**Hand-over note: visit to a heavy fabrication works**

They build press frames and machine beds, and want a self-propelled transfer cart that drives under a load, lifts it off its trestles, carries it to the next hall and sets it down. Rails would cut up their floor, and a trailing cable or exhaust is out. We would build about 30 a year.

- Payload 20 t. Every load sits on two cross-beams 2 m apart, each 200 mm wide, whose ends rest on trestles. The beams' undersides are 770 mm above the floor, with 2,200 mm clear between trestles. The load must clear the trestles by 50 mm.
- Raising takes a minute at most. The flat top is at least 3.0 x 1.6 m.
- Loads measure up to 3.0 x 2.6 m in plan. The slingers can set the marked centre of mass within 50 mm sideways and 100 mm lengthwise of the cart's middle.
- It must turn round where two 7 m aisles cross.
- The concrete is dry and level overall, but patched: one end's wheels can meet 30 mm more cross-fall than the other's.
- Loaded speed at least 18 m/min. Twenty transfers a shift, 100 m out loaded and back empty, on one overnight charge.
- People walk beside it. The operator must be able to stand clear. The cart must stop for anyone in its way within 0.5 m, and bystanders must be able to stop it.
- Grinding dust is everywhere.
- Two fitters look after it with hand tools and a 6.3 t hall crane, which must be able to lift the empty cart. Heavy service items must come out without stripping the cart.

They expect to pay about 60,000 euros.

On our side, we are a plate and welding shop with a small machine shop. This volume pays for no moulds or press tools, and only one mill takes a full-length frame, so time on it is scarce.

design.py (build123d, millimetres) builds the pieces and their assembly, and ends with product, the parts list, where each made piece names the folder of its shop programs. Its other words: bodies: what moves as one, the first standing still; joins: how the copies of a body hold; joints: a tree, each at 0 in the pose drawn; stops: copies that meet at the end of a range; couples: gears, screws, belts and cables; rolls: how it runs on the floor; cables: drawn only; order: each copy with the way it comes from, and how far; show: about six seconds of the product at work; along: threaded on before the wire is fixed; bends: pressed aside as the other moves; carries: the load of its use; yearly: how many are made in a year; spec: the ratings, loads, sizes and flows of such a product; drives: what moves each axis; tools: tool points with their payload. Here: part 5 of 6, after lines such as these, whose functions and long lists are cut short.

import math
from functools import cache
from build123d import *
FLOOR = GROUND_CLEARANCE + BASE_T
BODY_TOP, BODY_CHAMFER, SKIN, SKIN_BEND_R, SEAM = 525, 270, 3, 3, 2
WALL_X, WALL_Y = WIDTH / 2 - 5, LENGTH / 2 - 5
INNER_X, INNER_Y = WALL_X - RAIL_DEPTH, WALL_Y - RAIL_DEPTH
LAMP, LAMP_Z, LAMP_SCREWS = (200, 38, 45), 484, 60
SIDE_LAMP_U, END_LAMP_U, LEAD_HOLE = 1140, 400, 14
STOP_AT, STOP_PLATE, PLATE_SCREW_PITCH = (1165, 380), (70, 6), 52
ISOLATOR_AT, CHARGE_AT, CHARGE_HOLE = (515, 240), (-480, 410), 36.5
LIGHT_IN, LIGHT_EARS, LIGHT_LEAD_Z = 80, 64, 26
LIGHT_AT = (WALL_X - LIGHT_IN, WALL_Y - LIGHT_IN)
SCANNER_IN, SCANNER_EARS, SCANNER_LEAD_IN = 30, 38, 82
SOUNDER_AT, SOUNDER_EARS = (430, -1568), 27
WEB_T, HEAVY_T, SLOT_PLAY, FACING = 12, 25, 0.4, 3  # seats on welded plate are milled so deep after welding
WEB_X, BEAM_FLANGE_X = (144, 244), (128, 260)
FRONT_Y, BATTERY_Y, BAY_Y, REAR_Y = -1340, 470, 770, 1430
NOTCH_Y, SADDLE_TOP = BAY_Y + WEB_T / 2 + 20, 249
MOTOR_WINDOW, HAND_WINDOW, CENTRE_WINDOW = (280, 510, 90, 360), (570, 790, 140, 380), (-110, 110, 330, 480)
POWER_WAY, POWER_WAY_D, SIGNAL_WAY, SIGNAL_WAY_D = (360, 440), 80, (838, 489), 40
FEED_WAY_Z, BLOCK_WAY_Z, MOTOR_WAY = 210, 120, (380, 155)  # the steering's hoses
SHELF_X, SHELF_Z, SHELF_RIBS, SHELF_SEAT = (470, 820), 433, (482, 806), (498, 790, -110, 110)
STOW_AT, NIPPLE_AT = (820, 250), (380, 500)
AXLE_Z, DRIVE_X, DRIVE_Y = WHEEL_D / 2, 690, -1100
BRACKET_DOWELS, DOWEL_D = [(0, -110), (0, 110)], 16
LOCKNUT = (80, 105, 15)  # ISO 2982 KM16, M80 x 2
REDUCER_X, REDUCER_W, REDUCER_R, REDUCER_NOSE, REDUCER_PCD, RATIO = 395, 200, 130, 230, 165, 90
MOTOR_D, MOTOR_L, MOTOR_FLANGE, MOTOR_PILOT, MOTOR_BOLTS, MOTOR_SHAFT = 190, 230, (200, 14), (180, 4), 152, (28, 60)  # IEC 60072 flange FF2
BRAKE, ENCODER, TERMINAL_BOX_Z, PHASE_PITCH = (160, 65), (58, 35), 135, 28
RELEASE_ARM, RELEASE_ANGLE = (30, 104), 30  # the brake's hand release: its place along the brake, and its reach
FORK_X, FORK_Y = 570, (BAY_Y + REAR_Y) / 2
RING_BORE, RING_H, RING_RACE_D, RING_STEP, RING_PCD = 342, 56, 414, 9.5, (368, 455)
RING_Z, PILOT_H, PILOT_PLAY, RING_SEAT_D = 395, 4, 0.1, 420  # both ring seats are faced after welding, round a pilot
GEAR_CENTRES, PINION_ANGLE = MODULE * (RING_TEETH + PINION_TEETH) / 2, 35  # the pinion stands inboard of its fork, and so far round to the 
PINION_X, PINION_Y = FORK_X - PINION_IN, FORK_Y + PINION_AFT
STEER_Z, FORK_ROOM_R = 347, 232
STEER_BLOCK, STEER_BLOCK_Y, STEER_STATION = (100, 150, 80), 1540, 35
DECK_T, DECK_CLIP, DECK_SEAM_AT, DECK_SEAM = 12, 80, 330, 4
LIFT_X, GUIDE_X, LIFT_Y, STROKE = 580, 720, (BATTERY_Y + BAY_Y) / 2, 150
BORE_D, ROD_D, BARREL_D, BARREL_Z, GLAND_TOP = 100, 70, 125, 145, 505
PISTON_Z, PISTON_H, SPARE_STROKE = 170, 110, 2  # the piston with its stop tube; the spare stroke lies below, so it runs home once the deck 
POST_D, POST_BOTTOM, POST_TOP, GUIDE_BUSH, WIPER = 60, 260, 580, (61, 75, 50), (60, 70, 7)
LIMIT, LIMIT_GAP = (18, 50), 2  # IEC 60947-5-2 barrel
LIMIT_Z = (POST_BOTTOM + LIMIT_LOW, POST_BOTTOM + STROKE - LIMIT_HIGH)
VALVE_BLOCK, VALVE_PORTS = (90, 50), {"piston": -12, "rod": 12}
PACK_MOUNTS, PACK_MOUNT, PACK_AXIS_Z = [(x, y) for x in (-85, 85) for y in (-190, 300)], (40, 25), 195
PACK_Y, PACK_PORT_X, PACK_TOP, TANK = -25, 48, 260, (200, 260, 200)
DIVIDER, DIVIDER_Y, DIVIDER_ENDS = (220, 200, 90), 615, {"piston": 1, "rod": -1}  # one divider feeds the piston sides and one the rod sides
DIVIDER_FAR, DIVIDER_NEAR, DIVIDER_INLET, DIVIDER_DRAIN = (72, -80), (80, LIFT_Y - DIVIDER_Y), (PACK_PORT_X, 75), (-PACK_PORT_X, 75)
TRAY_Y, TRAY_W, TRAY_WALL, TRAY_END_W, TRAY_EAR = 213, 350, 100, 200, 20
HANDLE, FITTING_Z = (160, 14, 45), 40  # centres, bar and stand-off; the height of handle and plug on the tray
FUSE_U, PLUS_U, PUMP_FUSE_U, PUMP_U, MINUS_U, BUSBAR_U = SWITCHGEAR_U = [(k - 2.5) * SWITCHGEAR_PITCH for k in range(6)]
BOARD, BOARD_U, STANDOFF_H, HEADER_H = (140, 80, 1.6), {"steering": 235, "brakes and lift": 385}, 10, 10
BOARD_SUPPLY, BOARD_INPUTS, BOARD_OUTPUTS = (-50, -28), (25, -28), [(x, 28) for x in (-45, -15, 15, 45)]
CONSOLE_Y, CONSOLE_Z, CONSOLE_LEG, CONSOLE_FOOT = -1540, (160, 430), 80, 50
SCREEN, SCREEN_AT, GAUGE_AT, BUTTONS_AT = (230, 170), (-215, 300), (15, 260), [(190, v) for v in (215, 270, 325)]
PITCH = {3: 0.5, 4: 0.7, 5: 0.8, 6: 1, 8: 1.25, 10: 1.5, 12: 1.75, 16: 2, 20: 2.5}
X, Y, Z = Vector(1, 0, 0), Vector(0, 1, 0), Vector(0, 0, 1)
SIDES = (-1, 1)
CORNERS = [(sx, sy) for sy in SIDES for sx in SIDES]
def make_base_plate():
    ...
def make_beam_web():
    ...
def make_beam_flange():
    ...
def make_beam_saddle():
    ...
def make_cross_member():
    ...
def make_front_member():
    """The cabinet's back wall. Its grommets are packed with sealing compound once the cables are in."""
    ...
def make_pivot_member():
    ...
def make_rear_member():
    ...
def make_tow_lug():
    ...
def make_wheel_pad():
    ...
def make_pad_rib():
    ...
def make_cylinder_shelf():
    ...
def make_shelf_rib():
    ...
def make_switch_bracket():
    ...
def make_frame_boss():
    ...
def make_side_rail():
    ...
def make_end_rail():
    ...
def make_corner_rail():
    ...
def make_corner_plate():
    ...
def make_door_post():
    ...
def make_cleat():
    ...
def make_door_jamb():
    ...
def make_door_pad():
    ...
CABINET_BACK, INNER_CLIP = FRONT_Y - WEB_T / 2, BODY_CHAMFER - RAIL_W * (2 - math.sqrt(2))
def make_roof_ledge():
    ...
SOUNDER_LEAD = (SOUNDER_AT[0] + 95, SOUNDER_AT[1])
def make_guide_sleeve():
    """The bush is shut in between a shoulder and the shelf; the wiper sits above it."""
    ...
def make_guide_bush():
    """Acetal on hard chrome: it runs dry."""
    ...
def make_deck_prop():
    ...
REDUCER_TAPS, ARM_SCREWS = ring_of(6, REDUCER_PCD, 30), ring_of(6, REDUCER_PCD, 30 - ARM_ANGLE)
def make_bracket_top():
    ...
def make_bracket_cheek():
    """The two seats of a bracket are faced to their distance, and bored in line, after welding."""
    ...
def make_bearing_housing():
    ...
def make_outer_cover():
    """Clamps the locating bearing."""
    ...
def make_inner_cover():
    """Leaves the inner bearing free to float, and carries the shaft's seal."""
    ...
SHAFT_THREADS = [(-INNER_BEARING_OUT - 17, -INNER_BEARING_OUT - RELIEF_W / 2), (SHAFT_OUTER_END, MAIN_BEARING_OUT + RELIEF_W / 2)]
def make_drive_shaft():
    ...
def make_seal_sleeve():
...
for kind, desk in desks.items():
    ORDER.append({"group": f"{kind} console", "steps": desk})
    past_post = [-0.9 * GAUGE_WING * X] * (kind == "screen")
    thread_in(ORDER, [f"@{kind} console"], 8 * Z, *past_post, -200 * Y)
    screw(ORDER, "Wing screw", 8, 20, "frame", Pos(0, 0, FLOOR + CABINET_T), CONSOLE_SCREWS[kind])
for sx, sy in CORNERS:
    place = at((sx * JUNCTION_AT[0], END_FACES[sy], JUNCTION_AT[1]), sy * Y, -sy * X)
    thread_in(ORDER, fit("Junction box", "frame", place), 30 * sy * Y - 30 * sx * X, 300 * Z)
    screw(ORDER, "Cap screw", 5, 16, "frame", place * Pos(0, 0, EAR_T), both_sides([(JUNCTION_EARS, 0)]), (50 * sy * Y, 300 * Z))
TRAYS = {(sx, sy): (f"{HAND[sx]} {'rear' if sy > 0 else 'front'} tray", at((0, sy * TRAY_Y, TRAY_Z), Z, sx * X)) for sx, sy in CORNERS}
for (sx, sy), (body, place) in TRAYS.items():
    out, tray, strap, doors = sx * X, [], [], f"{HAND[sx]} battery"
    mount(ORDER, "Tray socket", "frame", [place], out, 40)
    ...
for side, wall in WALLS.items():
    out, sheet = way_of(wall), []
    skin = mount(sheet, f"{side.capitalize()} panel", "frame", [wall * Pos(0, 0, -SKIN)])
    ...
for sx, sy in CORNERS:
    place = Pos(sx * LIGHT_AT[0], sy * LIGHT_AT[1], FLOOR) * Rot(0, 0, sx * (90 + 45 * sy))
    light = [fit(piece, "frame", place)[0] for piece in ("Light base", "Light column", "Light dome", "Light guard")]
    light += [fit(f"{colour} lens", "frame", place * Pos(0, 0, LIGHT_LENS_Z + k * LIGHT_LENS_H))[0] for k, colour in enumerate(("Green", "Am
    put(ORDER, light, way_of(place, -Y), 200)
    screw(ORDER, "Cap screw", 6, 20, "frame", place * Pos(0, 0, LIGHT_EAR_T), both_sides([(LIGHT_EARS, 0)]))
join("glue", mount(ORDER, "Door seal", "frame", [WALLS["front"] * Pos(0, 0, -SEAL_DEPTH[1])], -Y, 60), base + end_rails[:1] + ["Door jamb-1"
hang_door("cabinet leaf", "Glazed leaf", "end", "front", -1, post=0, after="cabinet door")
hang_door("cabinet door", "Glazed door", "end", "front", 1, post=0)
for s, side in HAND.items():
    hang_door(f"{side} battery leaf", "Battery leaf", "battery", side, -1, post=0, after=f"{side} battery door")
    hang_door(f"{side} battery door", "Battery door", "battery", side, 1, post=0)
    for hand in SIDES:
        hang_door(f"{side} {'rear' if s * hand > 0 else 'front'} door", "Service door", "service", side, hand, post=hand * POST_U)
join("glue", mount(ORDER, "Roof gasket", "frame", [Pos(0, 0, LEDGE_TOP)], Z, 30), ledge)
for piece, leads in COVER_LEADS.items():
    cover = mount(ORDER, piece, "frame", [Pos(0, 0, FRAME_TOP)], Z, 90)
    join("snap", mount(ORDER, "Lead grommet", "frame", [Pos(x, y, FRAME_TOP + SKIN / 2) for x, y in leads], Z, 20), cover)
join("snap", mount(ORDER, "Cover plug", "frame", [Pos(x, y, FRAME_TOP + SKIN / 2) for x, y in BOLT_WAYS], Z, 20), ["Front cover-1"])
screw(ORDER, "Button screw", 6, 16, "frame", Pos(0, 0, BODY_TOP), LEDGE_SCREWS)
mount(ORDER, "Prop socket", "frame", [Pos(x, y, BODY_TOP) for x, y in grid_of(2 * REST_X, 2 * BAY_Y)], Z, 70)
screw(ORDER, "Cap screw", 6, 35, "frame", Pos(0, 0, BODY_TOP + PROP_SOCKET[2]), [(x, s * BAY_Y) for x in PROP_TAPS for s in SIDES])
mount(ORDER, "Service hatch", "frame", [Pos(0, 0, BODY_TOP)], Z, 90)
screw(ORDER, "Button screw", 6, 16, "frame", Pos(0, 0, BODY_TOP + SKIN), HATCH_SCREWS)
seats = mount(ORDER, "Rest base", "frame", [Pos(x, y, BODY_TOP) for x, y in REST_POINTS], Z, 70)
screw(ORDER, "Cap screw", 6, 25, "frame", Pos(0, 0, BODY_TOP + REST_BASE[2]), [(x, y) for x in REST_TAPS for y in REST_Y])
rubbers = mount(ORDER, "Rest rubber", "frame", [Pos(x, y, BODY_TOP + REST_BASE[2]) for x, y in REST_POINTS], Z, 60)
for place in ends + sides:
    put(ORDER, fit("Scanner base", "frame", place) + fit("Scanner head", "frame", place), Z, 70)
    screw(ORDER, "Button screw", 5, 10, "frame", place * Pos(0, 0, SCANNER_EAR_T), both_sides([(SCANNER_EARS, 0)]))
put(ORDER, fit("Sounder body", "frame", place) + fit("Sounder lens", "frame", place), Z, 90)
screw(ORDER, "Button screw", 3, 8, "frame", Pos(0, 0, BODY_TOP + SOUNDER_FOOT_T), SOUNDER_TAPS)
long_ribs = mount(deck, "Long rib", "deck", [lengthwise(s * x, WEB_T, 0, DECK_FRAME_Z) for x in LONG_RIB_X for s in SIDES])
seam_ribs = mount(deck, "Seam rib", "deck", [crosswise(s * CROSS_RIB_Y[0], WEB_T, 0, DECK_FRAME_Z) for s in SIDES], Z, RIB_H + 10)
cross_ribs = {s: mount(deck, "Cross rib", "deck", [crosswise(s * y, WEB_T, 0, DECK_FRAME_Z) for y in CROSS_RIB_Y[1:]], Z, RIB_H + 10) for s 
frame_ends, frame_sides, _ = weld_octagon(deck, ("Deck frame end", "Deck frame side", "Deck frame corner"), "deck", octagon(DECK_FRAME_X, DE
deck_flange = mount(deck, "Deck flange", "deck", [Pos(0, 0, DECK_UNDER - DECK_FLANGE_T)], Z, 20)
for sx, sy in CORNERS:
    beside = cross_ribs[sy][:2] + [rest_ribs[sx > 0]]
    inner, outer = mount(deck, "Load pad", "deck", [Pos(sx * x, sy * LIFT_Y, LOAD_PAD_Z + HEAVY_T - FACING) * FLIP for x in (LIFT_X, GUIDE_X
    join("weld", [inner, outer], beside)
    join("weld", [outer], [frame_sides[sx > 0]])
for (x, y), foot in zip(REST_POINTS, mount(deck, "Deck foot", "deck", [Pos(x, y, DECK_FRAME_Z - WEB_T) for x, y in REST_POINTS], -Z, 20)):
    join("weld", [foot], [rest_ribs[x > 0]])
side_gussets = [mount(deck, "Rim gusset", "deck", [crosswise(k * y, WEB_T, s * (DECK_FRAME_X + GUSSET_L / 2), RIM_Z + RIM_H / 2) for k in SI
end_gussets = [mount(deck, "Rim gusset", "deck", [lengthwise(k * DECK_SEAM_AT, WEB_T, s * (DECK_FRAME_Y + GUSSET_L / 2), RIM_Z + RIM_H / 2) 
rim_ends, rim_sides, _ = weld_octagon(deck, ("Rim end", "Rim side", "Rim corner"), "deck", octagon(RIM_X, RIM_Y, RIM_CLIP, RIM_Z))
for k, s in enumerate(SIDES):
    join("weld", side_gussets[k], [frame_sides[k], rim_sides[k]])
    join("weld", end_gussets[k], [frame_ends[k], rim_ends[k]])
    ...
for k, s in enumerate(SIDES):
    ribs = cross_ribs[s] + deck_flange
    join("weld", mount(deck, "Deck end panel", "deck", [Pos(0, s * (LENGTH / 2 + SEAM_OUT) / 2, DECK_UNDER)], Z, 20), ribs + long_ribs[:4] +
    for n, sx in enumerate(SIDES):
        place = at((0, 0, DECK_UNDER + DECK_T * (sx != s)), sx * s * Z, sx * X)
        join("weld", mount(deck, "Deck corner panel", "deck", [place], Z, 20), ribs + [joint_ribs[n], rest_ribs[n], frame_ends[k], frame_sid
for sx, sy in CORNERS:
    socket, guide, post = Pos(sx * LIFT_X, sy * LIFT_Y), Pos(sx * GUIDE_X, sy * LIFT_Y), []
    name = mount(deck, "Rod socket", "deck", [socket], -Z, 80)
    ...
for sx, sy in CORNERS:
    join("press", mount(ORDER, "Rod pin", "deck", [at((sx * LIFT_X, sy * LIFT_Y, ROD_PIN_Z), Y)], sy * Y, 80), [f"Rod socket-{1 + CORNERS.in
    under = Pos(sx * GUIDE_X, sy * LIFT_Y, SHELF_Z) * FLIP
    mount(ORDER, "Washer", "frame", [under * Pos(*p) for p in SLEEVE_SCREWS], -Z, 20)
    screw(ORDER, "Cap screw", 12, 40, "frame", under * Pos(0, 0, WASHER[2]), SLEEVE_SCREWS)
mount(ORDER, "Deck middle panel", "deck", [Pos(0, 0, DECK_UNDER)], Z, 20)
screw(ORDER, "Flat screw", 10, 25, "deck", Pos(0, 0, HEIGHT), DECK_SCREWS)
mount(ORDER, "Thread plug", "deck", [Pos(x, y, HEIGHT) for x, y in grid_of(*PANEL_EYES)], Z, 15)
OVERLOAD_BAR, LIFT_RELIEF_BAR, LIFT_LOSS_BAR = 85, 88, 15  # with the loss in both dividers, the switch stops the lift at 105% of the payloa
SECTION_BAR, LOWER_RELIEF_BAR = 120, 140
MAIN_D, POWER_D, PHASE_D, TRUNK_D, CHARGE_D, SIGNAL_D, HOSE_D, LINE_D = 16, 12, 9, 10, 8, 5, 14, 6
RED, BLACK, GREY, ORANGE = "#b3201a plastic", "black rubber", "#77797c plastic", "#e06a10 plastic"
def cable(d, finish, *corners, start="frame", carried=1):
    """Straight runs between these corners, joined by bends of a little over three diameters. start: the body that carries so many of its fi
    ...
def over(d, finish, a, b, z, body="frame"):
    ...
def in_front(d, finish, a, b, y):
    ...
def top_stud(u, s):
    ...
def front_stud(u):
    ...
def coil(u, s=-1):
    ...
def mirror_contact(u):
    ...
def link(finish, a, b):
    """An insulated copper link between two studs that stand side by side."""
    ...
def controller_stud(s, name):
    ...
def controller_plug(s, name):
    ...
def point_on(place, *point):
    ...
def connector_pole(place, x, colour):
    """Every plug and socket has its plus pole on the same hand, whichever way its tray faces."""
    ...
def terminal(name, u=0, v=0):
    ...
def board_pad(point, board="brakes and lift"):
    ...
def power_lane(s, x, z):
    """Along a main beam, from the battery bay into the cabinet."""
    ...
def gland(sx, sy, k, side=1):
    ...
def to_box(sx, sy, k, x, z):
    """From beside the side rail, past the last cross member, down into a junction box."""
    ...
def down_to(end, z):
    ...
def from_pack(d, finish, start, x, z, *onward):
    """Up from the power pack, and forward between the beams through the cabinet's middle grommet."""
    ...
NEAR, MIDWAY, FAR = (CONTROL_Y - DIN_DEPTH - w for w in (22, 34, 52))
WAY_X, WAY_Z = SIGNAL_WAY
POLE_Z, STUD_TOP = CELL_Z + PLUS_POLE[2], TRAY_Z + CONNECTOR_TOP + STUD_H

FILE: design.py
for s in SIDES:
    plus_tray, minus_tray = TRAYS[s, -s][1], TRAYS[s, s][1]  # the two ends of this side's string
    over(POWER_D, BLACK, connector_pole(plus_tray, SOCKET_POLE_X, BLACK), connector_pole(minus_tray, SOCKET_POLE_X, RED), STUD_TOP + 45)
    for tray, colour, x, end, y in ((plus_tray, RED, -22, top_stud(FUSE_U, s), NEAR), (minus_tray, BLACK, 22, top_stud(BUSBAR_U, s), MIDWAY - 6)):
        pole, lane = connector_pole(tray, SOCKET_POLE_X, colour), power_lane(s, x, 0)
        rise = POWER_WAY[1] - 60 * (pole.Y < 0)  # the front tray's lead passes under the rear one's
        cable(POWER_D, colour, pole, (pole.X, pole.Y, rise), lane(25 - BATTERY_Y), lane(y), *down_to(end, POWER_WAY[1]))
    over(POWER_D, RED, top_stud(PLUS_U, s), controller_stud(s, "plus"), 485 - 10 * s)
    over(POWER_D, BLACK, top_stud(MINUS_U, s), controller_stud(s, "minus"), 485 + 10 * s)
    motor_y = DRIVE_Y + REDUCER_NOSE
    for k, phase in enumerate("UVW", -1):
        lane, end = power_lane(s, 11 * k * s, 22), controller_stud(s, phase)
        start = Vector(s * REDUCER_X + k * PHASE_PITCH, motor_y + TERMINAL_BOX_AT, AXLE_Z + TERMINAL_BOX_Z + PLUG_L)
        cable(PHASE_D, ORANGE, start, start + Z * 15, lane(start.Y), lane(CABINET_BACK - 20), end + Z * 25, end)
    start, lane, end = point_on(RELEASES[s], RELEASE_PLUG - Y * PLUG_L), power_lane(s, 0, -12), terminal("Safety relay", 14 * s, -4)
    low, x = start.Z - 20, s * (MOTOR_WINDOW[0] + 25)
    cable(SIGNAL_D, GREY, start, (start.X, start.Y, low), (x, start.Y, low), (x, start.Y, lane(0).Z), lane(25 - BAY_Y), lane(FAR + 12), (end.X, FAR + 12, end.Z), end)
    lever, turn = Vector(s * (STOW_AT[0] - RELEASE_BASE[0] / 2), -BATTERY_Y - WEB_T / 2 - RELEASE_BASE[2] / 2, 0), math.radians(RELEASE_ANGLE)
    start = Vector(s * (REDUCER_X + RELEASE_ARM[1] * math.sin(turn)), motor_y + MOTOR_L + RELEASE_ARM[0] + 4, AXLE_Z + RELEASE_ARM[1] * math.cos(turn))
    cable(LINE_D, BLACK, start, (start.X, lever.Y, start.Z), lever + Z * start.Z)
    start, (x, z) = Vector(s * FORK_X, FORK_Y, RING_Z) + RING_GREASE_PORT, NIPPLE_AT
    cable(LINE_D, BLACK, start, start - Y * 30, (start.X, start.Y - 30, z), (s * x, REAR_Y - 50, z), (s * x, REAR_Y - WEB_T / 2, z), start="rocker", carried=5)
    for x, y, r, end in ((-10, BRAKE_PLUG_AT, BRAKE[0] / 2, board_pad(BOARD_OUTPUTS[s > 0])), (10, BRAKE[1] + ENCODER_PLUG_AT, ENCODER[0] / 2, controller_plug(s, "encoder"))):
        lane, start = power_lane(s, s * x, -22), Vector(s * REDUCER_X, motor_y + MOTOR_L + y, AXLE_Z + r - 2 + PLUG_L)
        cable(SIGNAL_D, GREY, start, (start.X, start.Y, lane(0).Z), lane(25 - BAY_Y), lane(NEAR), (end.X, NEAR, lane(0).Z - 25), (end.X, NEAR, end.Z), end)
    in_front(SIGNAL_D, GREY, terminal("PLC", s * 50, 25), controller_plug(s, "bus"), NEAR)
    in_front(SIGNAL_D, GREY, terminal("Safety relay", 14 * s, 12), controller_plug(s, "safe torque off"), MIDWAY)
    end = top_stud(MINUS_U, -1) if s > 0 else front_stud(PUMP_U)
    onward = [end + Z * 45, end] if s > 0 else [(s * PUMP_STUDS[0], FAR + 10, 432), (end.X, FAR + 10, end.Z), end]
    from_pack(POWER_D, BLACK if s > 0 else RED, Vector(s * PUMP_STUDS[0], *PUMP_STUDS[1:]), s * PUMP_STUDS[0], 432, *onward)
    end, z = board_pad(BOARD_OUTPUTS[2 + (s > 0)]), 458 + 4 * s
    from_pack(SIGNAL_D, GREY, Vector(0, PACK_Y + s * COIL_PLUG_AT, PACK_TOP + COIL_PLUG_TOP), 8, z, (8, MIDWAY, z), (end.X, MIDWAY, 400), (end.X, MIDWAY, end.Z), end)
    start = (WALLS["left"] * Pos(CHARGE_AT[0] - 10, CHARGE_AT[1] + 6 * s, -CHARGE_DEPTH)).position
    lane, fuse = power_lane(-1, 5 * s, 0), terminal("Branch fuses", -10, 25)
    end = down_to(top_stud(BUSBAR_U, -1), POWER_WAY[1]) if s > 0 else [(fuse.X, FAR + 5 * s, POWER_WAY[1] - 80), (fuse.X, FAR + 5 * s, fuse.Z), fuse]
    cable(CHARGE_D, BLACK if s > 0 else RED, start, start + X * 150, (-SHELF_X[0] + 25, start.Y + 45, start.Z), lane(start.Y + 45), lane(FAR + 5 * s), *end)
    stud = (WALLS["front"] * Pos(ISOLATOR_AT[0], ISOLATOR_AT[1] + s * ISOLATOR_STUDS[0], -SKIN - ISOLATOR_BODY - ISOLATOR_STUDS[1])).position
    end = front_stud(PLUS_U if s > 0 else FUSE_U)
    cable(MAIN_D, RED, stud, (stud.X, FAR, stud.Z), (end.X + 120, FAR, stud.Z), (end.X, FAR, end.Z), end)
    in_front(SIGNAL_D, BLACK if s > 0 else RED, front_stud(BUSBAR_U if s > 0 else PLUS_U), terminal("Converter", 12, 25) if s > 0 else terminal("Branch fuses", 10, 25), NEAR)
    start, end = terminal("Terminal block", 20 * s - 30, -22), gland(s, -1, -2, -1)
    cable(TRUNK_D, GREY, start, (start.X, FAR, start.Z), (end.X, FAR, start.Z), *down_to(end, start.Z))
    cable(TRUNK_D, GREY, *to_box(s, -1, 2, WAY_X, WAY_Z - 7)[::-1], *to_box(s, 1, 2, WAY_X, WAY_Z - 7))
    x, z = WALL_X - SCANNER_LEAD_IN, BODY_TOP + SCANNER_LEAD_Z
    cable(SIGNAL_D, GREY, (s * (WALL_X - SCANNER_IN - SCANNER_BASE[0] / 2), 0, z), (s * x, 0, z), (s * x, 0, WAY_Z + 8), *to_box(s, -s, 0, x, WAY_Z + 8))
    y = WALL_Y - SCANNER_LEAD_IN
    cable(SIGNAL_D, GREY, (0, s * (WALL_Y - SCANNER_IN - SCANNER_BASE[0] / 2), z), (0, s * y, z), (0, s * y, WAY_Z + 12), *down_to(gland(s, s, -2), WAY_Z + 12))
    x = WALL_X - SKIN - CONTACT_DEPTH
    cable(SIGNAL_D, GREY, (s * x, s * STOP_AT[0], STOP_AT[1]), (s * (x - 17), s * STOP_AT[0], STOP_AT[1]), (s * (x - 17), s * STOP_AT[0], WAY_Z + 2),
          (s * (WAY_X + 9), s * (STOP_AT[0] + 100), WAY_Z + 2), *to_box(s, s, 0, WAY_X + 9, WAY_Z + 2))
start, lane, end = point_on(WALLS["left"], *CHARGE_AT, -CHARGE_DEPTH), power_lane(-1, 0, 11), terminal("Safety relay", 0, -12)  # the plug opens the charging socket's interlock contact
cable(SIGNAL_D, GREY, start, start + X * 150, (-SHELF_X[0] + 25, start.Y + 45, start.Z), lane(start.Y + 45), lane(FAR + 20), (end.X, FAR + 20, end.Z), end)
link(RED, top_stud(PLUS_U, 1), top_stud(PUMP_FUSE_U, -1))
link(BLACK, front_stud(MINUS_U), front_stud(BUSBAR_U))
start, end = front_stud(PUMP_FUSE_U), top_stud(PUMP_U, 1)
cable(CHARGE_D, RED, start, (start.X, MIDWAY, start.Z), (start.X, MIDWAY, 395), *down_to(end, 395))
for k, start in enumerate((THERMAL_PLUG + Z * PLUG_L, SWITCH_PORT + Z * (PRESSURE_SWITCH_H + PLUG_L), LEVEL_PLUG + Z * PLUG_L)):
    x, z, end = -8, 447 + 8 * k, terminal("PLC", -12 - 8 * k, -24)
    from_pack(SIGNAL_D, GREY, start, x, z, (x, NEAR - 6, z), (end.X, NEAR - 6, end.Z), end)
start, end, z = RELIEF_PLUG + Z * PLUG_L, terminal("PLC", 8, -24), 446
turn = Vector(PACK_PORT_X - 10, PACK_Y - 125, PACK_TOP + 70)
cable(SIGNAL_D, GREY, start, (start.X, start.Y, turn.Z), turn, (turn.X, turn.Y, z), (8, 20 - BATTERY_Y, z), (8, NEAR - 6, z), (end.X, NEAR - 6, end.Z), end)
start, end = terminal("Precharge unit", 5, 25), top_stud(PLUS_U, -1)
cable(SIGNAL_D, RED, start, (start.X, NEAR, start.Z), (end.X, NEAR, 385), *down_to(end, 385))
in_front(SIGNAL_D, RED, terminal("Precharge unit", -7, 25), front_stud(PLUS_U), NEAR)
start, end = terminal("Branch fuses", -10, -20), top_stud(FUSE_U, -1)
cable(CHARGE_D, RED, start, (start.X, MIDWAY, start.Z), (end.X, MIDWAY, 420), *down_to(end, 420))
for sx, sy in CORNERS:
    cable(SIGNAL_D, GREY, (sx * WALL_X, sy * SIDE_LAMP_U, LAMP_Z), (sx * (WAY_X - 9), sy * SIDE_LAMP_U, LAMP_Z), (sx * (WAY_X - 9), sy * (SIDE_LAMP_U + 120), WAY_Z + 2),
          *to_box(sx, sy, 1, WAY_X - 9, WAY_Z + 2))
    cable(SIGNAL_D, GREY, (sx * END_LAMP_U, sy * WALL_Y, LAMP_Z), (sx * END_LAMP_U, sy * (INNER_Y - 30), LAMP_Z), *down_to(gland(sx, sy, -3), LAMP_Z))
    for k, z, way_in in zip(SIDES, LIMIT_Z, (3, -1)):
        start, x = Vector(sx * (GUIDE_X + POST_D / 2 + LIMIT_GAP + LIMIT[1] + PLUG_L), sy * LIFT_Y, z), WAY_X - 5 * k
        rise = start.X + sx * (22 - 4 * k)
        cable(SIGNAL_D, GREY, start, (rise, start.Y, z), (rise, start.Y, WAY_Z + 8), (sx * x, start.Y + sy * 90, WAY_Z + 8), *to_box(sx, sy, way_in, x, WAY_Z + 8))
    inward, light = Vector(-sx, -sy, 0).normalized(), Vector(sx * LIGHT_AT[0], sy * LIGHT_AT[1], FLOOR + LIGHT_LEAD_Z)
    cable(CHARGE_D, GREY, light + inward * LIGHT_GLAND, light + inward * 120, *down_to(gland(sx, sy, 2, -1), light.Z))
z = BODY_TOP + SOUNDER[0] / 2 + 2
cable(SIGNAL_D, GREY, (SOUNDER_AT[0] + SOUNDER[1] / 2, SOUNDER_AT[1], z), (*SOUNDER_LEAD, z), (*SOUNDER_LEAD, WAY_Z + 6), *down_to(gland(1, -1, -2), WAY_Z + 6))
for a, b in ((terminal("Branch fuses", 10, -10), terminal("Converter", -12, 25)), (terminal("Converter", 0, -20), terminal("Terminal block", -65, 0)),
             (terminal("Terminal block", 40, 22), terminal("Radio receiver", -15, 22)),
             (terminal("Terminal block", 55, -8), terminal("PLC", -50, -8)), (terminal("Terminal block", 65, -24), terminal("Safety relay", -10, -24)),
             (terminal("Radio receiver", 20, 8), terminal("PLC", -35, 8)), (terminal("PLC", 20, 25), coil(PUMP_U)),
             (terminal("Safety relay", 0, 25), coil(MINUS_U)), (terminal("Safety relay", 0, 4), terminal("Precharge unit", 0, 4)), (terminal("Precharge unit", -7, 12), coil(PLUS_U)),
             (terminal("Safety relay", -12, 25), mirror_contact(PLUS_U)), (terminal("Safety relay", 12, 25), mirror_contact(MINUS_U)),
             *[(terminal("Safety relay", 10, -10 - 12 * k), board_pad(BOARD_SUPPLY, board)) for k, board in enumerate(BOARD_U)],
             *[(terminal("PLC", 45, -12 * k), board_pad(BOARD_INPUTS, board)) for k, board in enumerate(BOARD_U)],
             *[(terminal("Terminal block", 12 * k - 40, 8), board_pad(point, "steering")) for k, point in enumerate(BOARD_OUTPUTS)]):
    in_front(SIGNAL_D, GREY, a, b, NEAR)
for (u, v), depth, end in ((SCREEN_AT, SCREEN_DEPTH, terminal("PLC", -10, 25)), (GAUGE_AT, GAUGE_DEPTH, terminal("Converter", 0, 25)),
                           *[(p, CONTACT_DEPTH, terminal("PLC", 12 * k, 0)) for k, p in enumerate(BUTTONS_AT)]):
    in_front(SIGNAL_D, GREY, Vector(u, CONSOLE_Y + depth, v), end, MIDWAY)
for side, end in DIVIDER_ENDS.items():
    divider, lane, drop = DIVIDERS[side], CENTRE_WINDOW[1] - 12, LIFT_X - 92
    over(HOSE_D, BLACK, Vector(end * PACK_PORT_X, PACK_Y, PACK_TOP + PACK_PORT_H), point_on(divider, *DIVIDER_INLET, DIVIDER_TOP), 425 + 25 * end)
    start, tank, z = point_on(divider, *DIVIDER_DRAIN, DIVIDER_TOP), Vector(-end * TANK_DRAIN[0], TANK_DRAIN[1], LEVEL_PLUG.Z + PACK_PORT_H), 368
    past_pack = [(start.X, -400, z), (72, -250, z), (72, 60, z)] * (end < 0)
    cable(HOSE_D, BLACK, start, (start.X, start.Y, z), *past_pack, *down_to(tank, z))
    for (sx, sy), place in CYLINDERS.items():
        port = point_on(place, 4 - VALVE_BLOCK[0] / 2, VALVE_PORTS[side], VALVE_Z + VALVE_BLOCK[1] / 2)
        (x, y), z = (DIVIDER_NEAR, 362) if sy == end else (DIVIDER_FAR, 395 + 10 * end)
        start = point_on(divider, sx * end * x, y, DIVIDER_TOP)
        along = [(sx * lane, end * (BATTERY_Y - 90), z), (sx * lane, port.Y, z)] * (sy != end)
        cable(HOSE_D, BLACK, start, (start.X, start.Y, z), *along, (sx * drop, port.Y, z), (sx * drop, port.Y, port.Z), port)
for s in SIDES:
    x, z, station = s * STEER_PORT_PITCH / 2, 415, STEER_BLOCK_Y + s * STEER_STATION
    cable(HOSE_D, BLACK, (s * PACK_PORT_X, STEER_FEED_Y, PACK_TOP + PACK_PORT_H), (s * PACK_PORT_X, STEER_FEED_Y, z), (s * PACK_PORT_X, TRAY_Y, z), (x, BATTERY_Y - 80, z), (x, LIFT_Y, z),
          (x, LIFT_Y, FEED_WAY_Z), (x, NOTCH_Y + 50, FEED_WAY_Z), (x, FORK_Y, BLOCK_WAY_Z), (x, STEER_BLOCK_Y - STEER_BLOCK[1] / 2 - STEER_PORT_H, BLOCK_WAY_Z))
    motor = Pos(s * PINION_X, PINION_Y, STEER_Z) * Rot(0, 0, -s * PINION_ANGLE)
    aft = way_of(motor, Y)
    for k in SIDES:
        start, y = (motor * Pos(s * k * STEER_PORT_PITCH / 2, STEER_PORTS_AT[0] + 4, STEER_PORTS_AT[1])).position, station + k * STEER_PORT_PITCH / 2
        bend = start + aft * 30
        cable(HOSE_D, BLACK, start, bend, (bend.X, y, bend.Z), (s * WEB_X[0], y, BLOCK_WAY_Z), (s * (STEER_BLOCK[0] / 2 + STEER_PORT_H), y, BLOCK_WAY_Z), start="rocker")
        start, end = Vector(s * k * COIL_PLUG_AT, station, STEER_BLOCK_TOP + COIL_PLUG_TOP), gland(s, 1, -1 - (k > 0), -1)
        z, low = start.Z + 24 - 4 * k, FLOOR + 20 - 4 * k
        cable(SIGNAL_D, GREY, start, (start.X, station, z), (s * (end.X * s - 60), station, z), (s * (end.X * s - 60), station, low), (end.X, end.Y, low), end)
    start, end, z = (motor * Pos(0, ENCODER[0] / 2 - 2 + PLUG_L, STEER_PLUG_Z)).position, gland(s, 1, 0, -1), MOTOR_WAY[1] - 24
    cable(SIGNAL_D, GREY, start, start + aft * 20, (s * MOTOR_WAY[0], REAR_Y - 60, z), (s * MOTOR_WAY[0], end.Y, z), *down_to(end, z), start="rocker")

# ================================================================ list of pieces
YELLOW, DARK, PALE, ZINC, BRIGHT = "#ebb414 paint", "#2b2b2d paint", "#d3d6d2 paint", "zinc steel", "steel"
S355, S235, C45, ALLOY, SHAFTING = "structural steel S355", "mild steel S235", "steel C45", "alloy steel 42CrMo4", "hardened shaft steel"
PIECES = {}


def made(material, finish, *names):
    for name in names:
        PIECES[name] = {"folder": name.lower().replace(" ", "_"), "material": material, "finish": finish}


def bought(unit, *parts):
    """parts: name, finish, material, grams and threads of each piece of one bought unit."""
    for name, finish, material, grams, *threads in parts:
        PIECES[name] = {"bought": unit, "finish": finish, "material": material, "grams": grams} | ({"threads": threads} if threads else {})


def thread(d, start, way, length, male=False, pitch=None):
    return {"male": male, "d": d, "pitch": pitch or PITCH[d], "from": xyz(start), "to": xyz(Vector(start) + way * length)}


made(S355, YELLOW, "Base plate", "Beam web", "Beam flange", "Beam saddle", "Front member", "Cross member", "Pivot member", "Rear member", "Wheel pad", "Pad rib",
     "Cylinder shelf", "Shelf rib", "Switch bracket", "Frame boss", "Side rail", "End rail", "Corner rail", "Deck corner panel", "Deck end panel", "Deck middle panel", "Rim side", "Rim end",
     "Rim corner", "Deck frame side", "Deck frame end", "Deck frame corner", "Long rib", "Cross rib", "Rim gusset", "Lifting lug", "Lashing lug", "Load pad", "Deck foot", "Deck flange",
     "Tow lug", "Seam rib")
made(S235, YELLOW, "Corner plate", "Door post", "Cleat", "Left panel", "Right panel", "Front panel", "Rear panel", "Service door", "Battery door", "Battery leaf",
     "Glazed door", "Glazed leaf", "Door tongue", "Deck prop", "Door jamb", "Roof ledge", "Rear hatch")
made(S235, DARK, "Front cover", "Middle cover", "Rear cover", "Service hatch", "Battery tray", "Battery strap")
made(S355, DARK, "Bracket top", "Bracket cheek", "Arm boss", "Torque arm", "Rocker top", "Rocker side", "Rocker web", "Rocker boss", "Fork crown", "Fork leg",
     "Rest base", "Rocker foot", "Prop socket")
made(S355, ZINC, "Rocker shim", "End washer", "Pinion washer")
made(S235, ZINC, "Keeper", "Control plate", "Control spacer", "Bearing spacer", "Distance ring")
made(C45, "blackened steel", "Post foot", "Guide sleeve", "Bearing housing", "Outer cover", "Inner cover", "Seal sleeve", "Pinion housing")
made(SHAFTING, BRIGHT, "Rocker pin", "Fork axle")
made(SHAFTING, "chrome", "Guide post")
made(ALLOY, BRIGHT, "Drive shaft", "Steering pinion")
made(ALLOY, "blackened steel", "Rod socket")
made("cast steel", DARK, "Drive core", "Carrier core")
made("acetal (POM)", "white plastic", "Guide bush")
made("rubber EPDM", "black rubber", "Window gasket")
made("rubber NR", "black rubber", "Rest rubber", "Strap pad", "Rocker pad")
made("PC", "clear", "Window pane")
made("aluminium 5052-H32", "aluminium", "Stop plate")
made("foam", "black rubber", "Door pad", "Roof gasket")
made(S235, PALE, "Console", "Button console")
made("FR4", "green plastic", "Driver board")
PIECES["Drive shaft"]["threads"] = [thread(LOCKNUT[0], (0, 0, a), Z, b - a, True, 2) for a, b in SHAFT_THREADS]

for name in PLACES:
    kind, _, size = name.rpartition(" ")
    if kind in ("Cap screw", "Button screw", "Flat screw"):
        PIECES[name] = {"bought": {"Cap screw": "ISO4762", "Button screw": "ISO7380", "Flat screw": "ISO10642"}[kind] + " " + size}
PIECES["Button screw M6x10"]["finish"] = PIECES["Flat screw M10x25"]["finish"] = YELLOW
PIECES["Thread plug"], PIECES["Washer"] = {"bought": f"ISO4026 M12x{DECK_T}", "finish": YELLOW}, {"bought": "ISO7089 M12"}
PIECES["Dowel"] = {"bought": f"ISO2338 {DOWEL_D}x{DOWEL_L}"}
BLUE, BLACK_PLASTIC, GREY_PLASTIC = "#2f5d8c paint", "black plastic", "#b9bcbe plastic"
M22 = dict(d=22, pitch=1.5)
bought("shoulder screw ISO 7379, 8 x 6, M6", ("Pivot screw", ZINC, "steel", 10, thread(6, (0, 0, 0), -Z, PIVOT_THREAD, True)))
bought("nylon thrust washer 8.4 x 16 x 3", ("Pivot washer", "white plastic", "PA6", 0.5))
bought("brass standoff M3 x 10, male and female", ("Standoff", "brass", "brass", 2, thread(3, (0, 0, 0), -Z, 6, True), thread(3, (0, 0, STANDOFF_H), -Z, 7)))
bought("square weld nut DIN 928, M6", ("Weld nut", BRIGHT, "steel", 3, thread(6, (0, 0, 0), Z, WELD_NUT[1])))
for length in (20, 30):
    bought(f"wing screw DIN 316, M8 x {length}", (f"Wing screw M8x{length}", ZINC, "steel", 20 + 0.3 * length, thread(8, (0, 0, 0), -Z, length, True)))
bought("heavy spring pin ISO 8752, 16 x 70", ("Rod pin", "blackened steel", "spring steel", 65))
bought("PTFE-lined steel thrust washer 32 x 54 x 1.5", ("Slide washer", "#77797c plastic", "steel", 17))
bought("grease nipple DIN 71412 A, M6", ("Grease nipple", ZINC, "steel", 3, thread(6, (0, 0, 0), -Z, NIPPLE_THREAD, True)))
bought("parallel key DIN 6885 A 25 x 14 x 160", ("Wheel key", BRIGHT, "steel", 425))
bought("parallel key DIN 6885 A 18 x 11 x 140", ("Reducer key", BRIGHT, "steel", 210))
bought("spherical roller bearing 22216, 80 x 140 x 33", ("Main bearing inner", BRIGHT, "steel", 1000), ("Main bearing outer", BRIGHT, "steel", 1100))
bought("sealed spherical roller bearing BS2-2214-2RS, 70 x 125 x 38", ("Carrier bearing inner", BRIGHT, "steel", 800), ("Carrier bearing outer", BRIGHT, "steel", 1000))
bought("sealed ball bearing 6212-2RS, 60 x 110 x 22", ("Pinion bearing inner", BRIGHT, "steel", 350), ("Pinion bearing outer", BRIGHT, "steel", 450))
bought("self-lubricating flanged bush 70 x 85 x 57.5, bronze with graphite plugs", ("Rocker bush", "bronze", "bronze", 950))
bought("rod wiper 60 x 70 x 7 NBR", ("Post wiper", "black rubber", "rubber NBR", 7))
bought("self-adhesive hollow door seal, cut to the doorway", ("Door seal", "black rubber", "rubber EPDM", 80))
bought("self-adhesive hollow door seal, 360 long", ("Meeting seal", "black rubber", "rubber EPDM", 8))
bought("self-locking bearing nut KM16, M80 x 2", ("Locknut", BRIGHT, "steel", 400, thread(LOCKNUT[0], (0, 0, 0), Z, LOCKNUT[2], pitch=2)))
bought("shaft seal 100 x 125 x 12 NBR", ("Wheel seal", "black rubber", "rubber NBR", 70))
bought("shaft seal 70 x 90 x 10 NBR", ("Cover seal", "black rubber", "rubber NBR", 35))
bought("rubber-metal bush 40 x 80 x 80", ("Arm bush", "blackened steel", "steel", 1200))
bought("press-on polyurethane tyre 400 x 200 on a steel band of bore 280 H8, 78 kN at 2 km/h", ("Tyre", "#b5532a plastic", "TPU", 12500), ("Tyre band", "blackened steel", "steel", 14300))
bought("sealed four-point slewing ring bearing 505 x 342 x 56, module 5, 99 teeth",
       ("Slewing gear", BRIGHT, "steel", 17500, *[thread(12, (x, y, 0), Z, RING_TAP_DEPTH) for x, y in RING_OUTER_SCREWS]),
       ("Slewing inner", BRIGHT, "steel", 13500, *[thread(12, (x, y, RING_H), -Z, RING_TAP_DEPTH) for x, y in RING_INNER_SCREWS]))
bought("rubber grommet 40 for 12 mm plate", ("Signal grommet", "black rubber", "rubber EPDM", 12))
bought("rubber grommet 14 for 3 mm sheet", ("Lead grommet", "black rubber", "rubber EPDM", 2))
bought("rubber blanking plug 40 for 3 mm sheet", ("Cover plug", "black rubber", "rubber EPDM", 9))
bought("rubber grommet 14 for a 6 mm wall", ("Rail grommet", "black rubber", "rubber EPDM", 2))
bought("rubber grommet 80 for 12 mm plate", ("Power grommet", "black rubber", "rubber EPDM", 25))
bought("helical-bevel reducer 90:1, 2700 N m, hollow shaft 60", ("Reducer output", BRIGHT, "steel", 17000), ("Reducer input", BRIGHT, "steel", 2000),
       ("Reducer case", BLUE, "cast iron", 62000, *[thread(12, (x, y, s * REDUCER_W / 2), -s * Z, REDUCER_TAP_DEPTH) for x, y in REDUCER_TAPS for s in SIDES],
        *[thread(12, (x, REDUCER_NOSE, z), -Y, REDUCER_TAP_DEPTH - 4) for x, z in MOTOR_SCREWS]))
bought("brushless motor 48 V 3 kW 1500 rpm with 24 V 23 N m spring brake, hand release and encoder", ("Motor stator", BLUE, "aluminium", 19000), ("Motor rotor", BRIGHT, "steel", 9000),
       ("Brake housing", ZINC, "steel", 5000), ("Brake disc", "blackened steel", "steel", 500), ("Encoder", BLACK_PLASTIC, "aluminium", 250))
bought("locking brake release lever with Bowden cable and two-pole safety switch 24 V", ("Release lever", "#b3201a paint", "steel", 600), ("Release switch", BLACK_PLASTIC, "PA6", 80))
bought(f"hydraulic cylinder 100/70 x {STROKE + SPARE_STROKE}, double acting, 210 bar, head flange, stop tube and tilting saddle",
       ("Cylinder rod", "chrome", "steel", 14000), ("Rod saddle", "chrome", "steel", 130),
       ("Cylinder barrel", DARK, "steel", 21000, *[thread(8, (x, y, BARREL_Z), Z, VALVE_TAP_DEPTH) for x, y in VALVE_SCREWS]))
bought("dual load-holding valve block G3/8, 160 bar piston side, 110 bar rod side, pilot 4.5:1, with manual lowering knob", ("Holding valve", ZINC, "steel", 2800))
G_QUARTER = dict(d=GAUGE_THREAD, pitch=1.337, way=-Z)
bought("power pack motor 48 V 2.2 kW with thermal switch", ("Pump motor", DARK, "steel", 13000))
bought("power pack tank 9 L with 24 V level switch, filled", ("Oil tank", BLUE, "steel", 12500))
bought(f"power pack manifold with gear pump {PUMP_LITRES} L/min, main relief at {RELIEF_BAR} bar, lowering relief at {LOWER_RELIEF_BAR}, raising relief at {LIFT_RELIEF_BAR} with 24 V shut-off coil",
       ("Pump manifold", "aluminium", "aluminium", 9000, *[thread(start=p, length=14, **G_QUARTER) for p in (GAUGE_PORT, SWITCH_PORT)], *[thread(5, p, -Z, SOLENOID_TAP_DEPTH) for p in LIFT_VALVE_TAPS],
        *[thread(6, (x, PACK_Y - MANIFOLD_L / 2, PACK_AXIS_Z + z), Y, 14) for x, z in PUMP_SCREWS], *[thread(8, (x, y, PACK_Z), Z, PACK_FOOT_T) for x, y in TANK_SCREWS]))
bought("4/3 solenoid valve with closed centre and throttle plate, size 03, 24 V 24 W", ("Solenoid valve", "blackened steel", "steel", 3000))
bought("4/3 solenoid valve with float centre (both ports to tank), size 03, 24 V 24 W", ("Lift valve", "blackened steel", "steel", 3000))
bought("two-station sub-plate, size 03, with cross-port reliefs, G3/8", ("Steering block", "aluminium", "aluminium", 3500, *[thread(5, p, -Z, SOLENOID_TAP_DEPTH) for p in STEER_VALVE_TAPS]))
bought(f"orbital hydraulic motor {STEER_CM3} cm3, 16 MPa, keyed shaft 32, with 24 V multi-turn encoder", ("Steering motor", DARK, "cast iron", 9700),
       ("Steering encoder", BLACK_PLASTIC, "aluminium", 250), ("Steering shaft", BRIGHT, "steel", 3000, thread(8, (0, 0, STEER_SHAFT_END), -Z, STEER_TAP_DEPTH)))
bought("pressure gauge 63 mm, 160 bar, G1/4", ("Pressure gauge", "stainless steel", "stainless steel", 200, thread(start=(0, 0, 0), length=11, male=True, **G_QUARTER)))
bought(f"pressure switch 24 V, set to {OVERLOAD_BAR} bar, G1/4", ("Pressure switch", ZINC, "steel", 120, thread(start=(0, 0, 0), length=11, male=True, **G_QUARTER)))
bought("rubber mount 40 x 25, M8", ("Pack mount", "black rubber", "steel", 70, thread(8, (0, 0, 0), -Z, 14, True), thread(8, (0, 0, PACK_MOUNT[1]), -Z, 11)))
bought(f"four-section gear flow divider with {SECTION_BAR} bar section reliefs and suction checks, G3/8", ("Flow divider", "aluminium", "aluminium", 12000))
bought("quarter-turn cabinet latch 104 x 28", ("Latch housing", "chrome", "zinc", 140, thread(start=(0, 0, 0), way=-Z, length=CAM_DEPTH - 0.3, male=True, **M22)),
       *[(name, "chrome", "zinc", 90, thread(6, (0, 0, -CAM_DEPTH - CAM[2]), Z, 13)) for name in ("Latch handle", "Reverse handle")])
bought("latch cam 45, square 9", ("Latch cam", ZINC, "steel", 30))
bought("panel nut M22 x 1.5", ("Panel nut", ZINC, "steel", 12, thread(start=(0, 0, 0), way=-Z, length=6, **M22)))
bought("LED lamp bar 24 V 6 W", ("Lamp bar", "#1c1d22 plastic", "PC", 300))
bought("emergency stop button head 40 mm, twist release", ("Stop mushroom", "#d0141e plastic", "PA6", 20),
       ("Stop collar", "#f2d00f plastic", "PA6", 30, thread(start=(0, 0, 0), way=-Z, length=BARREL_L, male=True, **M22)))
bought("push button 22 mm, 24 V 2 A", ("Push button", BLACK_PLASTIC, "PA6", 20, thread(start=(0, 0, 0), way=-Z, length=BARREL_L, male=True, **M22)))
bought("contact block 24 V 3 A, two poles, with M22 collar", ("Contact block", BLACK_PLASTIC, "PA6", 40, thread(start=(0, 0, 0), way=-Z, length=BARREL_L, **M22)))
bought("rotary operator for main switch, 68 x 68", ("Isolator knob", BLACK_PLASTIC, "PA6", 30),
       ("Isolator plate", GREY_PLASTIC, "PA6", 50, thread(start=(0, 0, 0), way=-Z, length=BARREL_L, male=True, **M22)))
bought("main switch 48 V 400 A", ("Isolator body", BLACK_PLASTIC, "PA6", 500, thread(start=(0, 0, 0), way=-Z, length=BARREL_L, **M22)))
bought("charging socket 48 V 50 A with cap and interlock contact", ("Charge socket", "#7d8a99 plastic", "PA6", 150, thread(36, (0, 0, 0), -Z, 25, True, 1.5)))
bought("panel nut M36 x 1.5", ("Charge nut", ZINC, "steel", 25, thread(36, (0, 0, 0), -Z, 8, pitch=1.5)))
bought("caged stack light 24 V 6 W, three colours", ("Light base", "#bfc2b8 paint", "aluminium", 1400), ("Light column", "white plastic", "PC", 80), ("Light dome", "clear", "PC", 180),
       ("Light guard", "#e6e7e8 paint", "steel", 330), ("Green lens", "#0f8a45 plastic", "PC", 50), ("Amber lens", "#e8641b plastic", "PC", 50), ("Red lens", "#d0142e plastic", "PC", 50))
bought("laser scanner 24 V 4 W", ("Scanner base", "aluminium", "aluminium", 200), ("Scanner head", BLACK_PLASTIC, "PC", 60))
bought("sounder with flashing lamp 24 V 3 W", ("Sounder body", BLACK_PLASTIC, "PC", 180), ("Sounder lens", "#f08a14 plastic", "PC", 15))
bought("inductive limit switch 24 V, M18 x 1, range 5", ("Limit switch", "chrome", "brass", 60, thread(LIMIT[0], (0, 0, 0), Z, LIMIT[1], True, 1)))
bought("thin nut M18 x 1", ("Switch nut", "chrome", "brass", 7, thread(LIMIT[0], (0, 0, 0), -Z, LIMIT_NUT_H, pitch=1)))
bought("junction box 24 V with terminals and twelve glands", ("Junction box", GREY_PLASTIC, "PC", 450))
bought("sealed lead-acid battery 12 V 150 Ah", ("Battery", "#3a3d42 plastic", "ABS", 45000, *[thread(8, p, -Z, POLE_TAP_DEPTH) for p in POLES]))
bought("covered pole fuse 125 A, 58 V, M8", ("Pole fuse", "#b3201a plastic", "PBT-GF30", 60, thread(8, (0, 0, 0), -Z, POLE_FUSE[2], True)))
bought("telescopic slide 610, travel 570, 100 kg lying flat, with end stops and a lock at both ends", ("Slide track", ZINC, "steel", 3000),
       ("Slide runner", ZINC, "steel", 2600, *[thread(8, p, -Z, SLIDE_TAP_DEPTH) for p in SLIDE_TAPS]))
bought("bow handle 160, M6", ("Tray handle", "aluminium", "aluminium", 90, *[thread(6, (s * HANDLE[0] / 2, 0, 0), Z, HANDLE_TAP_DEPTH) for s in SIDES]))
bought("two-pole drawer connector 48 V 175 A, plug", ("Tray plug", BLACK_PLASTIC, "PBT-GF30", 250, *[thread(6, p, -X, CONNECTOR_TAP_DEPTH) for p in PLUG_TAPS]))
bought("two-pole drawer connector 48 V 175 A, floating socket", ("Tray socket", BLACK_PLASTIC, "PBT-GF30", 300))
bought("brushless motor controller 48 V 200 A with safe torque off and 125 A fuse", ("Motor controller", "aluminium", "aluminium", 2400))
bought("contactor 48 V 400 A with mirror contact, coil 24 V with suppressor", ("Contactor", BLACK_PLASTIC, "PBT-GF30", 700))
bought("contactor 48 V 150 A, coil 24 V with suppressor", ("Pump contactor", BLACK_PLASTIC, "PBT-GF30", 600))
bought("fuse holder with 250 A fuse, 80 V", ("Fuse holder", BLACK_PLASTIC, "PBT-GF30", 350))
bought("fuse holder with 80 A fuse, 80 V", ("Pump fuse", BLACK_PLASTIC, "PBT-GF30", 350))
bought("covered busbar 400 A", ("Negative busbar", BLACK_PLASTIC, "PBT-GF30", 400))
bought("DIN rail TH35 x 7.5, 620 long", ("DIN rail", ZINC, "steel", 210))
for name, unit, finish, grams in (("Branch fuses", "two-way fuse holder with 10 A and 63 A fuses, 80 V", GREY_PLASTIC, 250),
                                  ("Converter", "DC converter 48 V to 24 V 360 W", "aluminium", 900), ("Terminal block", "row of fused terminals 24 V", GREY_PLASTIC, 400),
                                  ("Radio receiver", "radio remote receiver 24 V 3 W", "#e0a010 plastic", 300), ("PLC", "PLC 24 V 8 W with CAN", "#4a4f57 plastic", 450),
                                  ("Precharge unit", "precharge relay 24 V with 22 ohm 50 W resistor and a contact delayed by 1.5 s", GREY_PLASTIC, 150),
                                  ("Safety relay", "two-channel safety relay 24 V 6 A with feedback loop", "#f2d00f plastic", 250)):
    bought(unit + ", DIN rail clip", (name, finish, "PC", grams))
bought("touch screen 24 V 7 W", ("Screen case", "#c4c8c8 plastic", "PC", 800), ("Screen face", "#39424a plastic", "PC", 60))
bought("battery gauge 48 V, 52 mm", ("Charge gauge", BLACK_PLASTIC, "PC", 80, thread(52, (0, 0, 0), -Z, 25, True, 1.5)))
bought("panel nut M52 x 1.5", ("Gauge nut", BLACK_PLASTIC, "PA6", 10, thread(52, (0, 0, 0), -Z, 8, pitch=1.5)))

if __name__ == "__main__":
    assembly = Compound(children=[
        *[place * make_base_plate() for place in PLACES["Base plate"]],  # Base plate
        *[place * make_beam_web() for place in PLACES["Beam web"]],  # Beam web
        *[place * make_front_member() for place in PLACES["Front member"]],  # Front member
        *[place * make_cross_member() for place in PLACES["Cross member"]],  # Cross member
        *[place * make_pivot_member() for place in PLACES["Pivot member"]],  # Pivot member
        *[place * make_rear_member() for place in PLACES["Rear member"]],  # Rear member
        *[place * make_beam_flange() for place in PLACES["Beam flange"]],  # Beam flange
        *[place * make_beam_saddle() for place in PLACES["Beam saddle"]],  # Beam saddle
        *[place * make_tow_lug() for place in PLACES["Tow lug"]],  # Tow lug
        *[place * make_wheel_pad() for place in PLACES["Wheel pad"]],  # Wheel pad
        *[place * make_pad_rib() for place in PLACES["Pad rib"]],  # Pad rib
        *[place * make_cylinder_shelf() for place in PLACES["Cylinder shelf"]],  # Cylinder shelf
        *[place * make_shelf_rib() for place in PLACES["Shelf rib"]],  # Shelf rib
        *[place * make_switch_bracket() for place in PLACES["Switch bracket"]],  # Switch bracket
        *[place * make_frame_boss() for place in PLACES["Frame boss"]],  # Frame boss
        *[place * make_side_rail() for place in PLACES["Side rail"]],  # Side rail
        *[place * make_corner_rail() for place in PLACES["Corner rail"]],  # Corner rail
        *[place * make_end_rail() for place in PLACES["End rail"]],  # End rail
        *[place * make_corner_plate() for place in PLACES["Corner plate"]],  # Corner plate
        *[place * make_door_post() for place in PLACES["Door post"]],  # Door post
        *[place * make_door_jamb() for place in PLACES["Door jamb"]],  # Door jamb
        *[place * make_roof_ledge() for place in PLACES["Roof ledge"]],  # Roof ledge
        *[place * make_cleat() for place in PLACES["Cleat"]],  # Cleat
        *[place * make_signal_grommet() for place in PLACES["Signal grommet"]],  # Signal grommet
        *[place * make_power_grommet() for place in PLACES["Power grommet"]],  # Power grommet
        *[place * make_rail_grommet() for place in PLACES["Rail grommet"]],  # Rail grommet
        *[place * make_lead_grommet() for place in PLACES["Lead grommet"]],  # Lead grommet
        *[place * make_door_pad() for place in PLACES["Door pad"]],  # Door pad
        *[place * make_bracket_top() for place in PLACES["Bracket top"]],  # Bracket top
        *[place * make_bracket_cheek() for place in PLACES["Bracket cheek"]],  # Bracket cheek
        *[place * make_arm_boss() for place in PLACES["Arm boss"]],  # Arm boss
        *[place * make_dowel() for place in PLACES["Dowel"]],  # Dowel
        *[place * make_drive_core() for place in PLACES["Drive core"]],  # Drive core
        *[place * make_tyre_band() for place in PLACES["Tyre band"]],  # Tyre band
        *[place * make_tyre() for place in PLACES["Tyre"]],  # Tyre
        *[place * make_drive_shaft() for place in PLACES["Drive shaft"]],  # Drive shaft
        *[place * make_wheel_key() for place in PLACES["Wheel key"]],  # Wheel key
        *[place * make_reducer_key() for place in PLACES["Reducer key"]],  # Reducer key
        *[place * make_seal_sleeve() for place in PLACES["Seal sleeve"]],  # Seal sleeve
        *[place * make_bearing_housing() for place in PLACES["Bearing housing"]],  # Bearing housing
        *[place * make_wheel_seal() for place in PLACES["Wheel seal"]],  # Wheel seal
        *[place * make_main_bearing_inner() for place in PLACES["Main bearing inner"]],  # Main bearing inner
        *[place * make_main_bearing_outer() for place in PLACES["Main bearing outer"]],  # Main bearing outer
        *[place * make_locknut() for place in PLACES["Locknut"]],  # Locknut
        *[place * make_outer_cover() for place in PLACES["Outer cover"]],  # Outer cover
        *[place * make_cap_screw(12, 50) for place in PLACES["Cap screw M12x50"]],  # Cap screw M12x50
        *[place * make_grease_nipple() for place in PLACES["Grease nipple"]],  # Grease nipple
        *[place * make_inner_cover() for place in PLACES["Inner cover"]],  # Inner cover

        *[place * make_cover_seal() for place in PLACES["Cover seal"]],  # Cover seal
        *[place * make_reducer_case() for place in PLACES["Reducer case"]],  # Reducer case
        *[place * make_reducer_output() for place in PLACES["Reducer output"]],  # Reducer output
        *[place * make_reducer_input() for place in PLACES["Reducer input"]],  # Reducer input
        *[place * make_torque_arm() for place in PLACES["Torque arm"]],  # Torque arm
        *[place * make_flat_screw(12, 35) for place in PLACES["Flat screw M12x35"]],  # Flat screw M12x35
        *[place * make_arm_bush() for place in PLACES["Arm bush"]],  # Arm bush
        *[place * make_end_washer() for place in PLACES["End washer"]],  # End washer
        *[place * make_cap_screw(20, 45) for place in PLACES["Cap screw M20x45"]],  # Cap screw M20x45
        *[place * make_motor_stator() for place in PLACES["Motor stator"]],  # Motor stator
        *[place * make_motor_rotor() for place in PLACES["Motor rotor"]],  # Motor rotor
        *[place * make_brake_housing() for place in PLACES["Brake housing"]],  # Brake housing
        *[place * make_brake_disc() for place in PLACES["Brake disc"]],  # Brake disc
        *[place * make_encoder() for place in PLACES["Encoder"]],  # Encoder
        *[place * make_cap_screw(12, 30) for place in PLACES["Cap screw M12x30"]],  # Cap screw M12x30
        *[place * make_rocker_pad() for place in PLACES["Rocker pad"]],  # Rocker pad
        *[place * make_rocker_top() for place in PLACES["Rocker top"]],  # Rocker top
        *[place * make_rocker_side() for place in PLACES["Rocker side"]],  # Rocker side
        *[place * make_rocker_web() for place in PLACES["Rocker web"]],  # Rocker web
        *[place * make_pinion_housing() for place in PLACES["Pinion housing"]],  # Pinion housing
        *[place * make_rocker_foot() for place in PLACES["Rocker foot"]],  # Rocker foot
        *[place * make_rocker_boss() for place in PLACES["Rocker boss"]],  # Rocker boss
        *[place * make_rocker_bush() for place in PLACES["Rocker bush"]],  # Rocker bush
        *[place * make_fork_crown() for place in PLACES["Fork crown"]],  # Fork crown
        *[place * make_fork_leg() for place in PLACES["Fork leg"]],  # Fork leg
        *[place * make_slewing_gear() for place in PLACES["Slewing gear"]],  # Slewing gear
        *[place * make_slewing_inner() for place in PLACES["Slewing inner"]],  # Slewing inner
        *[place * make_carrier_core() for place in PLACES["Carrier core"]],  # Carrier core
        *[place * make_carrier_bearing_outer() for place in PLACES["Carrier bearing outer"]],  # Carrier bearing outer
        *[place * make_carrier_bearing_inner() for place in PLACES["Carrier bearing inner"]],  # Carrier bearing inner
        *[place * make_bearing_spacer() for place in PLACES["Bearing spacer"]],  # Bearing spacer
        *[place * make_distance_ring() for place in PLACES["Distance ring"]],  # Distance ring
        *[place * make_fork_axle() for place in PLACES["Fork axle"]],  # Fork axle
        *[place * make_keeper() for place in PLACES["Keeper"]],  # Keeper
        *[place * make_cap_screw(8, 20) for place in PLACES["Cap screw M8x20"]],  # Cap screw M8x20
        *[place * make_cap_screw(12, 35) for place in PLACES["Cap screw M12x35"]],  # Cap screw M12x35
        *[place * make_steering_motor() for place in PLACES["Steering motor"]],  # Steering motor
        *[place * make_steering_shaft() for place in PLACES["Steering shaft"]],  # Steering shaft
        *[place * make_steering_encoder() for place in PLACES["Steering encoder"]],  # Steering encoder
        *[place * make_cap_screw(10, 30) for place in PLACES["Cap screw M10x30"]],  # Cap screw M10x30
        *[place * make_steering_pinion() for place in PLACES["Steering pinion"]],  # Steering pinion
        *[place * make_pinion_bearing_inner() for place in PLACES["Pinion bearing inner"]],  # Pinion bearing inner
        *[place * make_pinion_bearing_outer() for place in PLACES["Pinion bearing outer"]],  # Pinion bearing outer
        *[place * make_pinion_washer() for place in PLACES["Pinion washer"]],  # Pinion washer
        *[place * make_cap_screw(8, 80) for place in PLACES["Cap screw M8x80"]],  # Cap screw M8x80
        *[place * make_rocker_shim() for place in PLACES["Rocker shim"]],  # Rocker shim
        *[place * make_rocker_pin() for place in PLACES["Rocker pin"]],  # Rocker pin
        *[place * make_limit_switch() for place in PLACES["Limit switch"]],  # Limit switch
        *[place * make_switch_nut() for place in PLACES["Switch nut"]],  # Switch nut
        *[place * make_cylinder_barrel() for place in PLACES["Cylinder barrel"]],  # Cylinder barrel
        *[place * make_cylinder_rod() for place in PLACES["Cylinder rod"]],  # Cylinder rod
        *[place * make_rod_saddle() for place in PLACES["Rod saddle"]],  # Rod saddle
        *[place * make_cap_screw(16, 50) for place in PLACES["Cap screw M16x50"]],  # Cap screw M16x50
        *[place * make_holding_valve() for place in PLACES["Holding valve"]],  # Holding valve
        *[place * make_cap_screw(8, 60) for place in PLACES["Cap screw M8x60"]],  # Cap screw M8x60
        *[place * make_guide_sleeve() for place in PLACES["Guide sleeve"]],  # Guide sleeve
        *[place * make_guide_bush() for place in PLACES["Guide bush"]],  # Guide bush
        *[place * make_post_wiper() for place in PLACES["Post wiper"]],  # Post wiper
        *[place * make_deck_prop() for place in PLACES["Deck prop"]],  # Deck prop
        *[place * make_wing_screw(8, 30) for place in PLACES["Wing screw M8x30"]],  # Wing screw M8x30
        *[place * make_release_lever() for place in PLACES["Release lever"]],  # Release lever
        *[place * make_release_switch() for place in PLACES["Release switch"]],  # Release switch
        *[place * make_pack_mount() for place in PLACES["Pack mount"]],  # Pack mount
        *[place * make_pump_manifold() for place in PLACES["Pump manifold"]],  # Pump manifold
        *[place * make_pump_motor() for place in PLACES["Pump motor"]],  # Pump motor
        *[place * make_cap_screw(6, 20) for place in PLACES["Cap screw M6x20"]],  # Cap screw M6x20
        *[place * make_oil_tank() for place in PLACES["Oil tank"]],  # Oil tank
        *[place * make_solenoid_valve() for place in PLACES["Lift valve"]],  # Lift valve
        *[place * make_cap_screw(5, 90) for place in PLACES["Cap screw M5x90"]],  # Cap screw M5x90
        *[place * make_pressure_gauge() for place in PLACES["Pressure gauge"]],  # Pressure gauge
        *[place * make_pressure_switch() for place in PLACES["Pressure switch"]],  # Pressure switch
        *[place * make_flow_divider() for place in PLACES["Flow divider"]],  # Flow divider
        *[place * make_cap_screw(8, 25) for place in PLACES["Cap screw M8x25"]],  # Cap screw M8x25
        *[place * make_steering_block() for place in PLACES["Steering block"]],  # Steering block
        *[place * make_solenoid_valve() for place in PLACES["Solenoid valve"]],  # Solenoid valve
        *[place * make_control_plate() for place in PLACES["Control plate"]],  # Control plate
        *[place * make_motor_controller() for place in PLACES["Motor controller"]],  # Motor controller
        *[place * make_button_screw(5, 10) for place in PLACES["Button screw M5x10"]],  # Button screw M5x10
        *[place * make_fuse_holder() for place in PLACES["Fuse holder"]],  # Fuse holder
        *[place * make_contactor() for place in PLACES["Contactor"]],  # Contactor
        *[place * make_fuse_holder() for place in PLACES["Pump fuse"]],  # Pump fuse
        *[place * make_contactor() for place in PLACES["Pump contactor"]],  # Pump contactor
        *[place * make_fuse_holder() for place in PLACES["Negative busbar"]],  # Negative busbar
        *[place * make_din_rail() for place in PLACES["DIN rail"]],  # DIN rail
        *[place * make_button_screw(5, 6) for place in PLACES["Button screw M5x6"]],  # Button screw M5x6
        *[place * make_din_device("Branch fuses") for place in PLACES["Branch fuses"]],  # Branch fuses
        *[place * make_din_device("Converter") for place in PLACES["Converter"]],  # Converter
        *[place * make_din_device("Terminal block") for place in PLACES["Terminal block"]],  # Terminal block
        *[place * make_din_device("Radio receiver") for place in PLACES["Radio receiver"]],  # Radio receiver
        *[place * make_din_device("PLC") for place in PLACES["PLC"]],  # PLC
        *[place * make_din_device("Precharge unit") for place in PLACES["Precharge unit"]],  # Precharge unit
        *[place * make_din_device("Safety relay") for place in PLACES["Safety relay"]],  # Safety relay
        *[place * make_standoff() for place in PLACES["Standoff"]],  # Standoff
        *[place * make_driver_board() for place in PLACES["Driver board"]],  # Driver board
        *[place * make_button_screw(3, 6) for place in PLACES["Button screw M3x6"]],  # Button screw M3x6
        *[place * make_control_spacer() for place in PLACES["Control spacer"]],  # Control spacer
        *[place * make_cap_screw(8, 30) for place in PLACES["Cap screw M8x30"]],  # Cap screw M8x30
        *[place * make_console() for place in PLACES["Console"]],  # Console
        *[place * make_screen_case() for place in PLACES["Screen case"]],  # Screen case
        *[place * make_screen_face() for place in PLACES["Screen face"]],  # Screen face
        *[place * make_button_screw(4, 12) for place in PLACES["Button screw M4x12"]],  # Button screw M4x12
        *[place * make_button_console() for place in PLACES["Button console"]],  # Button console
